**Hand-over after the visit: pinking shears for a sewing-supplies chain**

The customer sells to dressmakers and sewing classes. They want their own pinking shears: hand shears that cut a zigzag edge in woven cloth so that it frays less. Users cut one or two plies on a table, often for an hour at a time, starting each cut in the last notch of the one before.

What they asked for:

- **Volume:** 50,000 pairs a year.
- **Cost:** 6 euros at most, ex works.
- **Cut:** at least 65 mm per stroke. Points 4 to 6 mm apart and at least 2 mm deep.
- **Effort:** at most 50 N at the loops on two plies, and at most 10 N to close them empty.
- **Abuse:** people squeeze hard on a thick seam. 100 N at the loops, with the seam right at the back of the cut, must break or bend nothing.
- **Hand:** a clear opening of at least 28 x 25 mm for the thumb, and 55 x 18 mm for three fingers.
- **Table work:** with the shears shut and the lower blade level, nothing may hang more than 15 mm below that blade's back.
- **Mass:** 160 g at most. Teachers complain of tired wrists.
- **Packing:** shut, they must lie in the chain's existing display tray, 260 mm long and 20 mm deep inside.
- **Upkeep:** the usual complaint is shears that chew cloth after a year. Ordinary wear should not spoil the cut, and a repair bench must be able to restore the closing pressure without new parts.
- **Surroundings:** damp hands and steam from irons. A drop of oil now and then is acceptable. Cloth must not snag on anything.

Processes and suppliers are open.

The designer's answer:

**What the hand gives and what the cloth takes**

The loops' centres will lie about 90 mm from the pivot, because the openings have to sit behind the shanks. If the teeth start 20 mm from the pivot, 40 N at the loops gives 40 × 90 / 20 = 180 N at the first tooth and about 39 N at a tip 93 mm out. The hard squeeze is the worst case: 100 N becomes 450 N at the first tooth, and the pivot carries the sum, 550 N.

Could the teeth start further in? With the edge about 8.5 mm off the pivot, a tooth at 20 mm meets its partner at 50 degrees open, when the loops' centres are some 115 mm apart. At 15 mm it would be 71 degrees and about 138 mm, too wide for a small hand. Could the blades be longer? The tray would allow 25 mm more, but the tip force would drop to 30 N. So I cut from 20 to 93 mm, and the shears are 228 mm long when shut.

The two loops together are 83 mm wide. Shared evenly about the blades, they would hang some 32 mm below the lower blade's back. Instead the finger loop stays nearly in line and the thumb shank is cranked by 35 degrees, which carries the thumb loop up. The finger loop then hangs 9 mm below.

**Teeth that pass through each other**

The ridges and grooves are rings about the pivot, 4.8 mm apart and 2.4 mm deep, with 90 degree flanks. One row's crests run in the other's roots, so the rows pass at any angle without wedging. Each edge is one long arc, 8.4 mm off the pivot at the heel and 0.7 mm at the tip. The rows therefore cross at one place, which travels outward as the hand closes. The flanks fall away by 2 degrees behind the edge, so they touch only where they cut.

The obvious blade is a solid bar with teeth milled in its face. With 2.4 mm teeth and as much metal again behind them it is about 5 mm thick. Two such blades, 126 mm long and 15 mm wide on average, weigh 146 g before tangs, handles or pivot. That breaks the 160 g limit, and it buys a lot of steel.

I take 2.5 mm strip of stainless 420 and turn up a flange along the leading edge; the teeth go on the flange's edge. At 50,000 pairs the dies pay, and this is the main choice that serves the 6 euros. The plates lie 5 mm apart. The flange leans outward by 10 degrees, which lets the punch come out and makes the crests bite first. The bend is 2 mm inside, only 0.8 thicknesses. That is tight for 420. I drew it so to keep the flange low and struck once, but it stays open until pressings come out sound.

The teeth are rough-milled soft. The blades are then hardened to about 54 HRC, and bore, flanks and shearing face are ground, because the quench will warp a long thin flange.

**Keeping the edges pressed together**

This is where shears start to chew. The simple pivot clamps both blades flat on a washer. But an error of 0.05 mm across a 9.4 mm washer moves the tip by 0.5 mm, and wear has the same effect.

So I let the finger blade rock. The thrust washer between the plates touches it only on a raised ride, 4 to 7 mm behind the pivot. In front, only the other row's edge holds the blade. A cup spring presses the stack with 140 N. Taking moments about the ride's far end, the edges get 140 × 7 / 27 = 36 N at the first teeth and 140 × 7 / 100 = 10 N at the tip; if the blade bears nearer the ride's middle, a little less.

The rows are also bowed toward each other by 0.35 mm each at the tip, so that the last teeth stay in contact as the blades spring aside. The plain lands inside the first tooth are set 0.1 mm back on each blade and pass clear.

A soft spring alone would let thick cloth prise the blades apart. The nut's rim is therefore a solid stop 0.03 mm above the washer under it. That is 20 degrees of a 0.5 mm thread, which a fitter can set by hand.

**The pivot's pieces**

The bolt is 420, headed from wire, hardened to 48 HRC and ground. Its 6.02 mm seat is pressed into the thumb blade and the thrust washer. Its 5.97 mm journal carries the finger blade over 2 mm, so the hard squeeze gives a bearing pressure of 550 / (5.97 × 2) = 46 MPa. Bending governs: the blades bear 7.25 mm apart, middle to middle, and 550 × 7.25 / 21 mm³ is about 190 MPa, which steel of 48 HRC bears. The journal's shoulder lies 0.5 mm inside that blade, so through 0.5 mm of wear and scatter the spring presses the blade and not the bolt.

A square on the bolt drives a bronze keyed washer. Without it the blade's turning would drag on spring and nut at every stroke. The thrust washer is oil-filled sintered bronze; its ride covers about 19 mm², so the spring's mean pressure on it is at most 140 / 19 = 7.4 MPa. The spring is a bought DIN 2093 disc, 12.5 x 6.2 x 0.35 mm, cheaper than any spring I could make. The stainless nut is low, round and domed, with two pin holes, so cloth slides over it.

**Handles on slender loops**

Separate shells with rivets would mean more pieces and more handwork, so each handle is moulded in one shot round the finished tang. Plastic runs through a 4.5 mm hole in the steel and locks it. That also serves the cost.

The finger loop is the weak member. I estimate 44 MPa at its root in the hard squeeze, which is about where ABS yields, so both handles are PA6-GF30. At up to 11.5 mm thick, solid rims would sink and cool slowly; the broad ones are cored from the underside. A lug on the thumb loop lands on the back of the finger loop, about 100 mm from the pivot, roughly 1 degree after the last tooth has cut.

**Order of assembly**

Mould the handles on the blades. Press the bolt into the thumb blade, then the thrust washer on the bolt, ride up and toward the handle, and oil it. Fit the finger blade with the shears wide open, then the keyed washer, then the spring with its bore against that washer. Close until the first teeth cross, run the nut down with medium thread locker until its rim seats, and ease it by 20 degrees while a screwdriver holds the bolt.

**Check against the brief**

- **Length of cut:** met, 73 mm.
- **Points:** met. 4.8 mm apart at the tip and about 5.3 mm along the slanting edge at the heel; 2.4 mm deep.
- **50 N on two plies:** to be tested; I expect about 40 N.
- **10 N empty:** to be tested, and borderline. I estimate 5 N oiled and 7 to 10 N dry. If the test goes over, the spring must press less.
- **100 N squeeze:** to be tested. The bolt sees about 190 MPa and the narrowest shank about 110 MPa, but the finger loop's figure is only an estimate. Before release it must be worked out and set against the strength of damp, warm PA6-GF30 at a weld line.
- **Openings:** met; thumb about 31 x 29 mm, fingers about 65 mm long and 21 mm wide along the middle.
- **Below the lower blade:** met shut, 9 mm. Opened, the finger loop swings lower, so the hand works past the table's edge or lifts the pivot.
- **Mass:** met, 145 g.
- **Tray:** met, 228 mm long and 17 mm over bolt head and nut.
- **Upkeep:** the nut resets the pressure without new parts, so that is met. Life on cloth is to be tested.
- **Damp and snagging:** to be tested. The metal is stainless or bronze, but the pivot is not sealed.
- **6 euros:** not costed. Strip blades, one-shot handles and the bought spring are meant to serve it; dies, moulds, tooth grinding and handwork have yet to be priced at 50,000 pairs a year.

Two weak spots remain. A side thrust above about 10 N springs the tips apart; stiffer blades would cost mass. That isn't settled: how much stiffness the 15 g left under the limit can buy must be worked out first. And the tight bend may crack, above all at the thumb blade's crank, so the first pressings need a close look there. If they crack, the inside radius must grow, and the flange and the gap between the plates with it.

design.py (build123d, millimetres) builds the pieces and their assembly, and ends with product, the parts list, where each made piece names the folder of its shop programs. Its other words: bodies: what moves as one, the first standing still; joins: how the copies of a body hold; joints: a tree, each at 0 in the pose drawn; holds_by: the pair that keeps a setting, or hand, or load; flexible: thin and springy; stops: copies that meet at the end of a range; order: each copy with the way it comes from, and how far; show: about six seconds of the product at work; stands: false if it is held, hung or bolted down; yearly: how many are made in a year; spec: the ratings, loads, sizes and flows of such a product.

FILE: design.py
from functools import cache
from math import cos, hypot, radians, sqrt, tan

from build123d import *


# Blades and handles are drawn about the pivot: tip toward -x, flange toward -y, and
# the teeth pointing up through z = 0, the plane in which the two rows mesh.
OPEN = 26  # degrees from shut
WIDEST = 124.5  # here the thumb handle's collar meets the finger blade
FINGER_TURN = -38  # direction of the finger blade

# Blades
STRIP = 2.5
GAP = 5  # between the two plates
FACE = GAP / 2 + STRIP  # outer face of a plate
BEND_R = 2  # inside
REACH = 93  # pivot to tip
SPAN = 30  # width of the plate before its outline is cut
EDGE_R, EDGE_APEX = 740, (20, -9.4)  # the cutting edge is one arc
BACK_Y, TIP_Y, TIP_R, BACK_X = 9.5, 6.2, 3, -10  # the back curves from BACK_X to the tip
CRANK, CRANK_R, CRANK_X = 35, 14, 9.5  # the thumb blade's shank
STEP, STEP_X = 0.8, (18, 19)  # behind the pivot the flange steps down
THUMB_SHANK = [(18.5, BACK_Y, 1.3), (25.5, -3, 40), (33.5, -12.5, 5)]  # corners: x, y, radius
FINGER_SHANK = [(10, BACK_Y, 20), (35, 3.2, 5)]
THUMB_TANG = [(58, -23.5, 2), (50, -28.5, 5), (55.5, -45, 0)]
FINGER_TANG = [(58, 10.5, 1.5), (53.5, 3.5, 5), (54.5, -12, 0)]
KEY_D, THUMB_KEY, FINGER_KEY = 4.5, (41.5, -22.5), (46, 1)  # the plastic runs through this hole
BORE = 6

# Teeth are rings about the pivot, ground when hard; the crests of one row run in the roots of the other.
PITCH = 4.8
DEPTH = PITCH / 2  # flanks at 90 degrees
FIRST_R, FLANKS = 20, 31
THUMB_FIRST, FINGER_FIRST = -1, 1  # at that radius one row has a root, the other a crest
LAND_R, LAND_DROP = FIRST_R - PITCH / 4, 0.1  # the plain lands pass clear, and the first flank leads the edges on
# The rows are bowed toward each other and drawn unloaded. A blade is a spring that yields 0.03 mm a newton at its tip;
# closing bends both aside, which presses the edges together with about 30 N at the first teeth and 10 N at the last.
BOW = 0.35  # at the tip
RELIEF = 2  # the teeth fall away behind the edge, so that the rows touch where they cut
BEVEL = 10  # lean of the flange and of its ground shearing face
BEVEL_STOCK = 0.3  # what the wheel takes off the flange
BEVEL_END, WHEEL_R = -14, 40  # where the wheel runs out

# Handles, glass-filled so that the slender finger loop bears a hard squeeze
OUTER, INNER = 6.5, 5  # from the parting line to the outer and the inner face
RISE, EASE = 5, 9  # the blend up to a loop's ridge: its longest run; it rises by run squared / EASE
UNDER_FLARE, UNDER_EASE = 1.5, 0.8  # of an opening and its ridge on the underside
THUMB_COLLAR_R, FINGER_COLLAR_R = 0.8, 0.4
THUMB_COLLAR = (30.5, -16.5, -32.5)  # end faces: x, y, direction into the plastic
FINGER_COLLAR = (32.5, -2.5, -17.5)
LUG = (98, -20.6, -98.5)  # its face stops the shears on the finger loop
# Stations round each loop: spline poles x, y of the outline and of the opening; rounding of the outline;
# flare of the opening; heights of the upper shoulder, the lower shoulder and the lower floor.
# A floor under its shoulder cores out a broad rim from the underside
THUMB_LOOP = [
    (22.5, -11.5, 64.9, -37.5, 2.5, 19, 6.5, 2.5, 0.5),
    (29.5, -5.5, 65.4, -35.7, 2.5, 19, 6.5, 2.5, 0.5),
    (36.5, -10.5, 66.2, -33.9, 2.5, 17, 6.5, 2.5, -0.5),
    (47, -15.5, 67.5, -32, 2.5, 12, 6.5, 2.5, -0.5),
    (58.5, -20, 69.5, -30, 2.5, 7, 6.5, 1.5, -1.5),
    (70.5, -22.5, 74, -29, 2.5, 3, 6, 1.5, 0.5),
    (80, -23, 80, -29, 2, 1.5, 6, 3, 3),
    (88.5, -24.5, 85.5, -29.5, 2, 1.5, 5.5, 2.5, 1.5),
    (92.5, -23, 89.5, -31, 1.5, 1.5, 4, 2.5, 0.5),
    (93, -19, 91.5, -32.5, 3.5, 2, 3, 3, 0.5),
    (98, -13, 92.5, -34, 3, 2.5, 3, 3, 1),
    (103.5, -18.5, 94, -36, 3, 3.5, 3, 3, 1),
    (105, -30, 95.5, -39.5, 3.5, 4.5, 4.5, 1.5, 0.5),
    (106.5, -42, 96.5, -45, 3, 5.5, 5.5, 1.5, 0.5),
    (103, -53.5, 95, -51, 2.5, 5, 5.5, 1.5, 0.5),
    (96, -61.5, 90.5, -56.5, 2, 4.5, 6, 1.5, 1),
    (84, -66.5, 83, -59.5, 2, 3.5, 6, 2.5, 2.5),
    (72.5, -62.5, 74.5, -57.5, 1.5, 3, 6, 3.5, 3.5),
    (61, -50.5, 68, -51, 2, 5, 6, 1.5, 0.5),
    (49, -41, 65.7, -45.5, 2.5, 13.5, 6.5, 1, -0.5),
    (37.5, -31, 65, -43, 2.5, 16.5, 6.5, 4, 0.5),
    (26.5, -23.5, 64.7, -41, 2.5, 18, 6.5, 4, 0.5),
    (19.5, -18, 64.7, -39.3, 2.5, 19, 6.5, 4, 0.5),
]
FINGER_LOOP = [
    (24.5, -2.5, 55.9, -1, 2, 2.5, 2.5, 6.5, 6.5),
    (27, 3, 56.1, 1.2, 2, 2.5, 2.5, 6.5, 6.5),
    (37.5, 7, 56.7, 3.5, 2, 2.5, 2.5, 6.5, 6.5),
    (46, 9.5, 58, 6, 2, 2.5, 2.5, 6.5, 6.5),
    (56, 12.5, 60.5, 8.5, 1.5, 2.5, 4, 6.5, 6.5),
    (67.5, 15.5, 67.5, 9.5, 1.5, 3.5, 5, 3, 2),
    (82, 18.5, 80, 8.5, 1.5, 6.5, 5, 1.5, 0.5),
    (97, 20.5, 95.5, 10.5, 1.5, 7.5, 5, 1.5, 1),
    (111, 22.5, 107, 14, 1.5, 7, 5, 1.5, 1.5),
    (124, 24.5, 114.5, 16.5, 2, 9.5, 5, 1.5, 0.5),
    (131.5, 22, 119, 15, 2, 11.5, 5, 1, 0.5),
    (136, 14.5, 122.5, 9.5, 2, 11, 5, 1, 0.5),
    (132, 4, 120.5, 3.5, 1.5, 9, 5, 1.5, 1),
    (123.5, -4, 114, -2.5, 1.5, 6.5, 5, 2, 2),
    (109.5, -13.5, 104, -8.5, 1.5, 4, 5, 3, 3),
    (93, -18, 91.5, -12, 1.5, 3.5, 5, 6, 6),
    (76.5, -19, 77, -13, 1.5, 3, 5, 6.5, 6.5),
    (63.5, -17, 65, -12, 1.5, 2.5, 5, 6.5, 6.5),
    (53, -13.5, 59, -10, 1.5, 2.5, 4, 6.5, 6.5),
    (43, -11.5, 57.2, -7.5, 2, 2.5, 2.5, 6.5, 6.5),
    (33.5, -11.5, 56.3, -5, 2, 2.5, 2.5, 6.5, 6.5),
    (24.5, -11.5, 56, -3, 2, 2.5, 2.5, 6.5, 6.5),
]
# Profiles across a rim, as shares of its run and its rise; the first two lean in from the parting line.
ROUND = [(0, 0), (0.06, 0.55), (0.45, 1), (1, 1)]
SCOOP = [(0, 0), (0.04, 0.3), (0.6, 1), (1, 1)]
BLEND = [(0, 0), (0.4, 0), (0.4, 1), (1, 1)]

# Pivot. The finger blade bears only on the ride, behind the bolt, and on the other row's edge, in front of it: so the nut
# and its cup spring rock the rows together and take up wear. The nut's rim is a solid stop just behind the spring.
# Only the finger blade turns, between two bronze faces: all the rest is fast to the bolt.
HEAD_D, HEAD_RIM, HEAD_H, HEAD_R = 12, 1, 2, 0.4
UNDERCUT_R = 0.5  # rounds the corner under the head and clears the wheel
SEAT_D, SEAT_L = BORE + 0.02, 6.5  # pressed into thumb blade and thrust washer, so that head and washer brace it
JOURNAL_D = BORE - 0.03  # hard and ground: it carries the finger blade
TAKE_UP = 0.5  # the journal's shoulder lies so far inside that blade, so that the keyed washer never seats on it
WASHER_W, RIDE_ARM = 9.4, 7  # oblong: it clears both flanges, and its rear end is the ride
RIDE_FROM, RIDE_H = 4, 0.5  # the ride begins so far behind the pivot, and stands so high over the relieved front
KEYED_D, KEYED_T, KEYED_PLAY = 14.5, 1, 0.15
SPIGOT_H = 0.5  # the square stands out of the keyed washer, and its ground corners centre the cup spring's bore
SQUARE, SQUARE_FROM, SQUARE_TO = 4.5, 2 * FACE - TAKE_UP, 2 * FACE + KEYED_T + SPIGOT_H  # drives the keyed washer
DISC_OD, DISC_ID, DISC_T, DISC_FREE = 12.5, 6.2, 0.35, 0.8  # DIN 2093 C 12.5
DISC_SEATED = 0.46  # squeezed to this height it presses with 140 N, and with 125 N after 0.1 of wear
LIFT = 0.03  # under the nut's rim: it is run down until it seats, then eased by 20 degrees
NUT_D, NUT_RIM, NUT_H = KEYED_D, 2, 3.9  # low and round, so that cloth slides over it
NUT_RECESS, NUT_FLOOR = DISC_OD + 0.7, DISC_SEATED - LIFT  # the rim clears the spring wherever it lies on its spigot
POCKET_D, POCKET_FLOOR = 6.5, NUT_FLOOR + 0.7  # in the nut: it clears the spigot and the thread's run-out
PIN_D, PIN_SPAN, PIN_DEPTH = 1.6, 9.5, 1.8  # holes for a pin spanner
THREAD_D, THREAD_PITCH, THREAD_SINK = 4, 0.5, 4.4  # M4 x 0.5
BOLT_L = 2 * FACE + KEYED_T + NUT_H  # it ends flush with the nut
SLOT_W, SLOT_DEPTH = 0.8, 1  # a screwdriver holds the bolt while the nut is set
CHAMFER = 0.4
MESH_Z = BOLT_L - FACE  # above the floor


def edge_point(x):
    return x, EDGE_APEX[1] + EDGE_R - sqrt(EDGE_R**2 - (x - EDGE_APEX[0]) ** 2)


def flange_path(crank):
    """The line of the flange: the edge's arc, then the shank, turned by crank degrees."""
    with BuildLine() as path:
        knee = edge_point(CRANK_X) if crank else EDGE_APEX
        RadiusArc(edge_point(-REACH - 5), knee, -EDGE_R)
        PolarLine(knee, 60, -crank)
        if crank:
            fillet(path.vertices().sort_by_distance(knee)[0], CRANK_R)
    return path.wire()


def bevel_path():
    """The cutting edge at z = 0, and the wheel's run-out at its heel."""
    with BuildLine() as path:
        edge = RadiusArc(edge_point(-REACH - 5), edge_point(BEVEL_END), -EDGE_R)
        JernArc(edge @ 1, edge % 1, WHEEL_R, -12)
    return path.wire()


def across(path):
    """The plane of a section at the tip: x into the blade, y up."""
    return Plane(path @ 0, x_dir=Vector(0, 0, 1).cross(path % 0), z_dir=path % 0)


def flange_face(z, inside=False):
    """A point of the formed flange's outer or inner face, in such a section."""
    return inside * STRIP / cos(radians(BEVEL)) - BEVEL_STOCK - z * tan(radians(BEVEL)), z


def blade_plan(corners):
    """Tip, back, shank and tang; on the flange's side it runs outside the metal."""
    with BuildSketch() as plan:
        with BuildLine():
            TangentArc((BACK_X, BACK_Y), (-REACH, TIP_Y), tangent=(-1, 0))
            Polyline((BACK_X, BACK_Y), *(c[:2] for c in corners), (-REACH, corners[-1][1]), (-REACH, TIP_Y))
        make_face()
        for x, y, radius in [(-REACH, TIP_Y, TIP_R), *corners[:-1]]:
            fillet(plan.vertices().sort_by_distance((x, y))[0], radius)
    return plan.sketch


def flanged_strip(crank, top):
    """Strip with its leading margin turned up to the height top."""
    path, heel, throat = flange_path(crank), flange_face(-FACE), flange_face(-GAP / 2, True)
    with BuildPart() as strip:
        with BuildSketch(across(path)) as section:
            Polygon(heel, (SPAN, -FACE), (SPAN, -GAP / 2), throat, flange_face(top, True), flange_face(top), align=None)
            fillet(section.vertices().sort_by_distance(throat)[0], BEND_R)
            fillet(section.vertices().sort_by_distance(heel)[0], BEND_R + STRIP)
        sweep(path=path)
    return strip.part


def zigzag(first):
    """The corners of a cutting edge, as radius and height."""
    radii = [FIRST_R + k * PITCH / 2 for k in range(FLANKS + 1)]
    return [(LAND_R, -LAND_DROP), *((r, first * (-1) ** k * DEPTH / 2 + BOW * (r / REACH) ** 2) for k, r in enumerate(radii))]


def tooth_profile(first):
    """The same corners about the axis of the rings, which leans by the relief."""
    profile = []
    for r, z in zigzag(first):
        y = edge_point(-r)[1] - z * tan(radians(BEVEL))
        point = Vector(-sqrt(r**2 - y**2), y, z).rotate(Axis.X, RELIEF)
        profile.append((hypot(point.X, point.Y), point.Z))
    return profile


def blade(crank, corners, key, first):
    edge, relieved, teeth = bevel_path(), Plane.YZ.rotated((-RELIEF, 0, 0)), tooth_profile(first)
    with BuildPart() as part:
        add(flanged_strip(crank, DEPTH))
        extrude(blade_plan(corners), amount=2 * FACE, both=True, mode=Mode.INTERSECT)
        with BuildSketch(across(edge)):  # ground shearing face
            lean = FACE * tan(radians(BEVEL))
            Polygon((lean, -FACE), (-lean, FACE), (-3, FACE), (-3, -FACE), align=None)
        sweep(path=edge, mode=Mode.SUBTRACT)
        with BuildSketch(relieved):  # teeth
            Polygon((teeth[0][0] - 1, FACE), *teeth, (teeth[-1][0], FACE), align=None)
        revolve(axis=Axis((0, 0, 0), relieved.y_dir), revolution_arc=180, mode=Mode.SUBTRACT)
        with Locations((0, 0, -LAND_DROP)):  # land
            Cylinder(LAND_R, FACE, align=(Align.CENTER, Align.CENTER, Align.MIN), mode=Mode.SUBTRACT)
        with BuildSketch(Plane.XZ):  # step behind the pivot
            Polygon((0, -LAND_DROP), (STEP_X[0], -LAND_DROP), (STEP_X[1], -STEP), (REACH, -STEP), (REACH, FACE), (0, FACE), align=None)
        extrude(amount=REACH, both=True, mode=Mode.SUBTRACT)
        Hole(BORE / 2)
        with Locations(key):
            Hole(KEY_D / 2)
    return part.part


@cache
def make_thumb_blade():
    return blade(CRANK, THUMB_SHANK + THUMB_TANG, THUMB_KEY, THUMB_FIRST)


@cache
def make_finger_blade():
    return blade(0, FINGER_SHANK + FINGER_TANG, FINGER_KEY, FINGER_FIRST)


def spans(poles):
    """The Bezier spans of the smooth closed curve that poles lead."""
    return [[(a + 4 * b + c) / 6, (2 * b + c) / 3, (b + 2 * c) / 3, (b + 4 * c + d) / 6]
            for a, b, c, d in ((poles[k - 3], poles[k - 2], poles[k - 1], poles[k]) for k in range(len(poles)))]


def band(start, end, profile):
    """The faces that follow a profile from one ring of stations to the next."""
    rings = [[a + ((b - a).X * run, (b - a).Y * run, (b - a).Z * rise) for a, b in zip(start, end)] for run, rise in profile]
    return [Face.make_bezier_surface(net) for net in zip(*map(spans, rings))]


def loop(stations, upper):
    """Neck and loop in one skin. upper: the side that is scooped for the hand, -1 outer or 1 inner."""
    outline = [Vector(s[0], s[1]) for s in stations]
    opening = [Vector(s[2], s[3]) for s in stations]
    faces = []
    for side, height in ((-1, OUTER), (1, INNER)):
        shoulders, floors, ridges = [], [], []
        for k, (*_, rounding, flare, high, low, floor) in enumerate(stations):
            flare, edge_z, floor_z, ease = (flare, high, high, EASE) if side == upper else (UNDER_FLARE, low, floor, UNDER_EASE)
            inward = (outline[(k + 1) % len(outline)] - outline[k - 1]).cross(Vector(0, 0, 1)).normalized()
            shoulder = outline[k] + inward * rounding
            way = (shoulder - opening[k]).normalized()
            ridge = opening[k] + way * flare
            run = min(RISE, (shoulder - ridge).length / 2)
            shoulders.append(shoulder + (0, 0, side * edge_z))
            floors.append(ridge + way * run + (0, 0, side * floor_z))
            ridges.append(ridge + (0, 0, side * min(height, floor_z + run**2 / ease)))
        faces += band(outline, shoulders, ROUND) + band(shoulders, floors, BLEND) + band(ridges, floors, BLEND)
        faces += band(opening, ridges, SCOOP if side == upper else ROUND)
    return Solid(Shell(faces)).fix()


def handle_body(stations, upper, radius, collar, *lugs):
    with BuildPart() as body:
        add(loop(stations, upper))
        with Locations(*(Location((x, y), direction) for x, y, direction in (collar, *lugs))):
            Box(15, 24, 20, align=(Align.MAX, Align.CENTER, Align.CENTER), mode=Mode.SUBTRACT)
        fillet(body.faces().sort_by_distance(collar[:2])[0].edges(), radius)
    return body.part


@cache
def thumb_body():
    return handle_body(THUMB_LOOP, -1, THUMB_COLLAR_R, THUMB_COLLAR, LUG)


@cache
def finger_body():
    return handle_body(FINGER_LOOP, 1, FINGER_COLLAR_R, FINGER_COLLAR)


def handle(body, insert, key):
    """Moulded round the tang. Its origin is the key hole, toward which the plastic shrinks."""
    with BuildPart() as part:
        with Locations(-Vector(key)):
            add(body)
            add(insert, mode=Mode.SUBTRACT)
    return part.part


def make_thumb_handle():
    return handle(thumb_body(), make_thumb_blade(), THUMB_KEY)


def make_finger_handle():
    return handle(finger_body(), make_finger_blade(), FINGER_KEY)


def head_section():
    with BuildSketch() as section:
        with BuildLine():
            Polyline((0, HEAD_H), (0, 0), (HEAD_D / 2, 0), (HEAD_D / 2, HEAD_RIM))
            TangentArc((0, HEAD_H), (HEAD_D / 2, HEAD_RIM), tangent=(1, 0))
        make_face()
        fillet(section.vertices().group_by(Axis.X)[-1], HEAD_R)
        with Locations((SEAT_D / 2 + UNDERCUT_R, 0)):
            Circle(UNDERCUT_R, mode=Mode.SUBTRACT)
    return section.sketch


def make_pivot_bolt():
    with BuildPart() as bolt:
        with BuildSketch(Plane.XZ):
            add(head_section())
            Polygon((0, 0), (0, -BOLT_L), (THREAD_D / 2 - CHAMFER, -BOLT_L), (THREAD_D / 2, CHAMFER - BOLT_L),
                    (THREAD_D / 2, -SQUARE_TO), (JOURNAL_D / 2, -SQUARE_TO), (JOURNAL_D / 2, -SEAT_L - CHAMFER),
                    (SEAT_D / 2, -SEAT_L), (SEAT_D / 2, 0), align=None)
        revolve(axis=Axis.Z)
        with BuildSketch(Plane.XY.offset(-SQUARE_FROM)):
            Circle(BORE)
            Rectangle(SQUARE, SQUARE, mode=Mode.SUBTRACT)
        extrude(amount=SQUARE_FROM - SQUARE_TO, mode=Mode.SUBTRACT)
        with Locations((0, 0, -BOLT_L)):
            Box(THREAD_D, SLOT_W, 2 * SLOT_DEPTH, mode=Mode.SUBTRACT)
    return bolt.part


def washer_outline():
    with BuildSketch(Pos((RIDE_ARM - WASHER_W / 2) / 2)) as outline:
        SlotOverall(RIDE_ARM + WASHER_W / 2, WASHER_W)
    return outline.sketch


def washer_relief():
    """The room under the finger blade in front of the ride, which rises from it at 45 degrees."""
    floor, top = GAP / 2 - RIDE_H, GAP / 2 + RIDE_H
    with BuildPart() as relief:
        with BuildSketch(Plane.XZ):
            Polygon((-WASHER_W, floor), (RIDE_FROM - RIDE_H, floor), (RIDE_FROM + RIDE_H, top), (-WASHER_W, top), align=None)
        extrude(amount=WASHER_W, both=True)
    return relief.part


def make_thrust_washer():
    with BuildPart() as washer:
        extrude(washer_outline(), amount=GAP / 2, both=True)
        add(washer_relief(), mode=Mode.SUBTRACT)
        Hole(BORE / 2)
    return washer.part


def make_keyed_washer():
    with BuildPart() as washer:
        with BuildSketch():
            Circle(KEYED_D / 2)
            RectangleRounded(SQUARE + KEYED_PLAY, SQUARE + KEYED_PLAY, CHAMFER, mode=Mode.SUBTRACT)
        extrude(amount=KEYED_T)
    return washer.part


def make_cup_spring():
    with BuildPart() as disc:  # drawn unloaded, midway in its room: its bore presses the keyed washer, its rim the nut
        with BuildSketch(Plane.XZ):
            Polygon((DISC_ID / 2, 0), (DISC_OD / 2, DISC_FREE - DISC_T), (DISC_OD / 2, DISC_FREE), (DISC_ID / 2, DISC_T), align=None)
        revolve(axis=Axis.Z)
    return disc.part


def nut_section():
    """Its rim stands on z = 0, round a recess that covers the cup spring."""
    with BuildSketch() as section:
        with BuildLine():
            Polyline((0, NUT_H), (0, POCKET_FLOOR), (POCKET_D / 2, POCKET_FLOOR), (POCKET_D / 2, NUT_FLOOR),
                     (NUT_RECESS / 2, NUT_FLOOR), (NUT_RECESS / 2, 0), (NUT_D / 2, 0), (NUT_D / 2, NUT_RIM))
            TangentArc((0, NUT_H), (NUT_D / 2, NUT_RIM), tangent=(1, 0))
        make_face()
        fillet(section.vertices().sort_by_distance((NUT_D / 2, NUT_RIM))[0], HEAD_R)
    return section.sketch


def make_lock_nut():
    with BuildPart() as nut:
        with BuildSketch(Plane.XZ):
            add(nut_section())
        revolve(axis=Axis.Z)
        with Locations(Plane.YX.offset(-POCKET_FLOOR)):
            CounterSinkHole(THREAD_D / 2, THREAD_SINK / 2, counter_sink_angle=90)
        with Locations((0, 0, NUT_H)), GridLocations(PIN_SPAN, 0, 2, 1):
            Hole(PIN_D / 2, PIN_DEPTH)
    return nut.part


if __name__ == "__main__":
    finger = Location((0, 0, MESH_Z), (0, 0, FINGER_TURN))
    thumb = finger * Rot(0, 0, OPEN) * Rot(180, 0, 0)
    assembly = Compound(children=[
        finger * make_finger_blade(),  # Finger blade-1
        finger * Pos(FINGER_KEY) * make_finger_handle(),  # Finger handle-1
        thumb * make_thumb_blade(),  # Thumb blade-1
        thumb * Pos(THUMB_KEY) * make_thumb_handle(),  # Thumb handle-1
        thumb * Pos(0, 0, -FACE) * Rot(180, 0, 0) * make_pivot_bolt(),  # Pivot bolt-1
        thumb * make_thrust_washer(),  # Thrust washer-1
        thumb * Pos(0, 0, FACE) * make_keyed_washer(),  # Keyed washer-1
        thumb * Pos(0, 0, FACE + KEYED_T - (DISC_FREE - DISC_SEATED) / 2) * make_cup_spring(),  # Cup spring-1
        thumb * Pos(0, 0, FACE + KEYED_T + LIFT) * make_lock_nut(),  # Lock nut-1
    ])

product = {
    "name": "Pinking shears",
    "yearly": 50000,
    "pieces": {
        "Finger blade": {"folder": "finger_blade", "material": "stainless steel 420", "finish": "brushed stainless steel"},
        "Thumb blade": {"folder": "thumb_blade", "material": "stainless steel 420", "finish": "brushed stainless steel"},
        "Finger handle": {"folder": "finger_handle", "material": "PA6-GF30", "finish": "black plastic"},
        "Thumb handle": {"folder": "thumb_handle", "material": "PA6-GF30", "finish": "black plastic"},
        "Pivot bolt": {"folder": "pivot_bolt", "material": "stainless steel 420", "finish": "polished stainless steel",
                       "threads": [{"male": True, "d": THREAD_D, "pitch": THREAD_PITCH, "from": [0, 0, -BOLT_L], "to": [0, 0, -SQUARE_TO]}]},
        "Thrust washer": {"folder": "thrust_washer", "material": "sintered bronze", "finish": "bronze"},
        "Keyed washer": {"folder": "keyed_washer", "material": "phosphor bronze", "finish": "bronze"},
        "Cup spring": {"bought": "stainless disc spring DIN 2093 C, 12.5 x 6.2 x 0.35, 140 N", "material": "stainless spring steel 301",
                       "finish": "stainless steel", "grams": 0.25, "flexible": True},
        "Lock nut": {"folder": "lock_nut", "material": "stainless steel 304", "finish": "polished stainless steel",
                     "threads": [{"male": False, "d": THREAD_D, "pitch": THREAD_PITCH, "from": [0, 0, POCKET_FLOOR], "to": [0, 0, NUT_H]}]},
    },

    "bodies": {"finger half": ["Finger blade-1", "Finger handle-1"],
               "thumb half": ["Thumb blade-1", "Thumb handle-1", "Pivot bolt-1", "Thrust washer-1", "Keyed washer-1",
                              "Cup spring-1", "Lock nut-1"]},
    "joins": [["Finger handle-1", "Finger blade-1", "overmould"], ["Thumb handle-1", "Thumb blade-1", "overmould"],
              ["Pivot bolt-1", "Thumb blade-1", "press"], ["Thrust washer-1", "Pivot bolt-1", "press"],
              ["Lock nut-1", "Pivot bolt-1", "glue"]],  # a drop of medium thread locker
    "joints": [{"name": "open", "type": "hinge", "on": "finger half", "moves": "thumb half", "at": [0, 0, MESH_Z], "axis": [0, 0, 1],
                "range": [-OPEN, WIDEST - OPEN], "holds_by": ["Keyed washer-1", "Finger blade-1"]}],
    "stops": [{"joint": "open", "at": -OPEN, "between": ["Thumb handle-1", "Finger handle-1"]},
              {"joint": "open", "at": WIDEST - OPEN, "between": ["Thumb handle-1", "Finger blade-1"]}],
    "order": [{"put": ["Thumb blade-1"]},
              {"put": ["Thumb handle-1"], "from": [0, 0, 1], "travel": 20},  # not slid on: moulded round its tang
              {"put": ["Pivot bolt-1"], "from": [0, 0, 1], "travel": 20},
              {"put": ["Thrust washer-1"], "from": [0, 0, -1], "travel": 15},
              {"group": "finger half", "steps": [
                  {"put": ["Finger blade-1"]},
                  {"put": ["Finger handle-1"], "from": [0, 0, 1], "travel": 20}]},  # moulded round its tang too
              {"put": ["@finger half"], "from": [0, 0, -1], "travel": 25},
              {"put": ["Keyed washer-1"], "from": [0, 0, -1], "travel": 12},
              {"put": ["Cup spring-1"], "from": [0, 0, -1], "travel": 12},
              {"put": ["Lock nut-1"], "from": [0, 0, -1], "travel": 12}],
    "show": [{"move": {"open": -OPEN}, "seconds": 1.2}, {"move": {"open": 36}, "seconds": 1.4},
             {"move": {"open": -OPEN}, "seconds": 2.2}, {"move": {"open": 0}, "seconds": 1.2}],
    "stands": False,  # held in the hand
    "spec": {"grams": 145, "loads": [{"joint": "open", "newtons": 100}]},
}
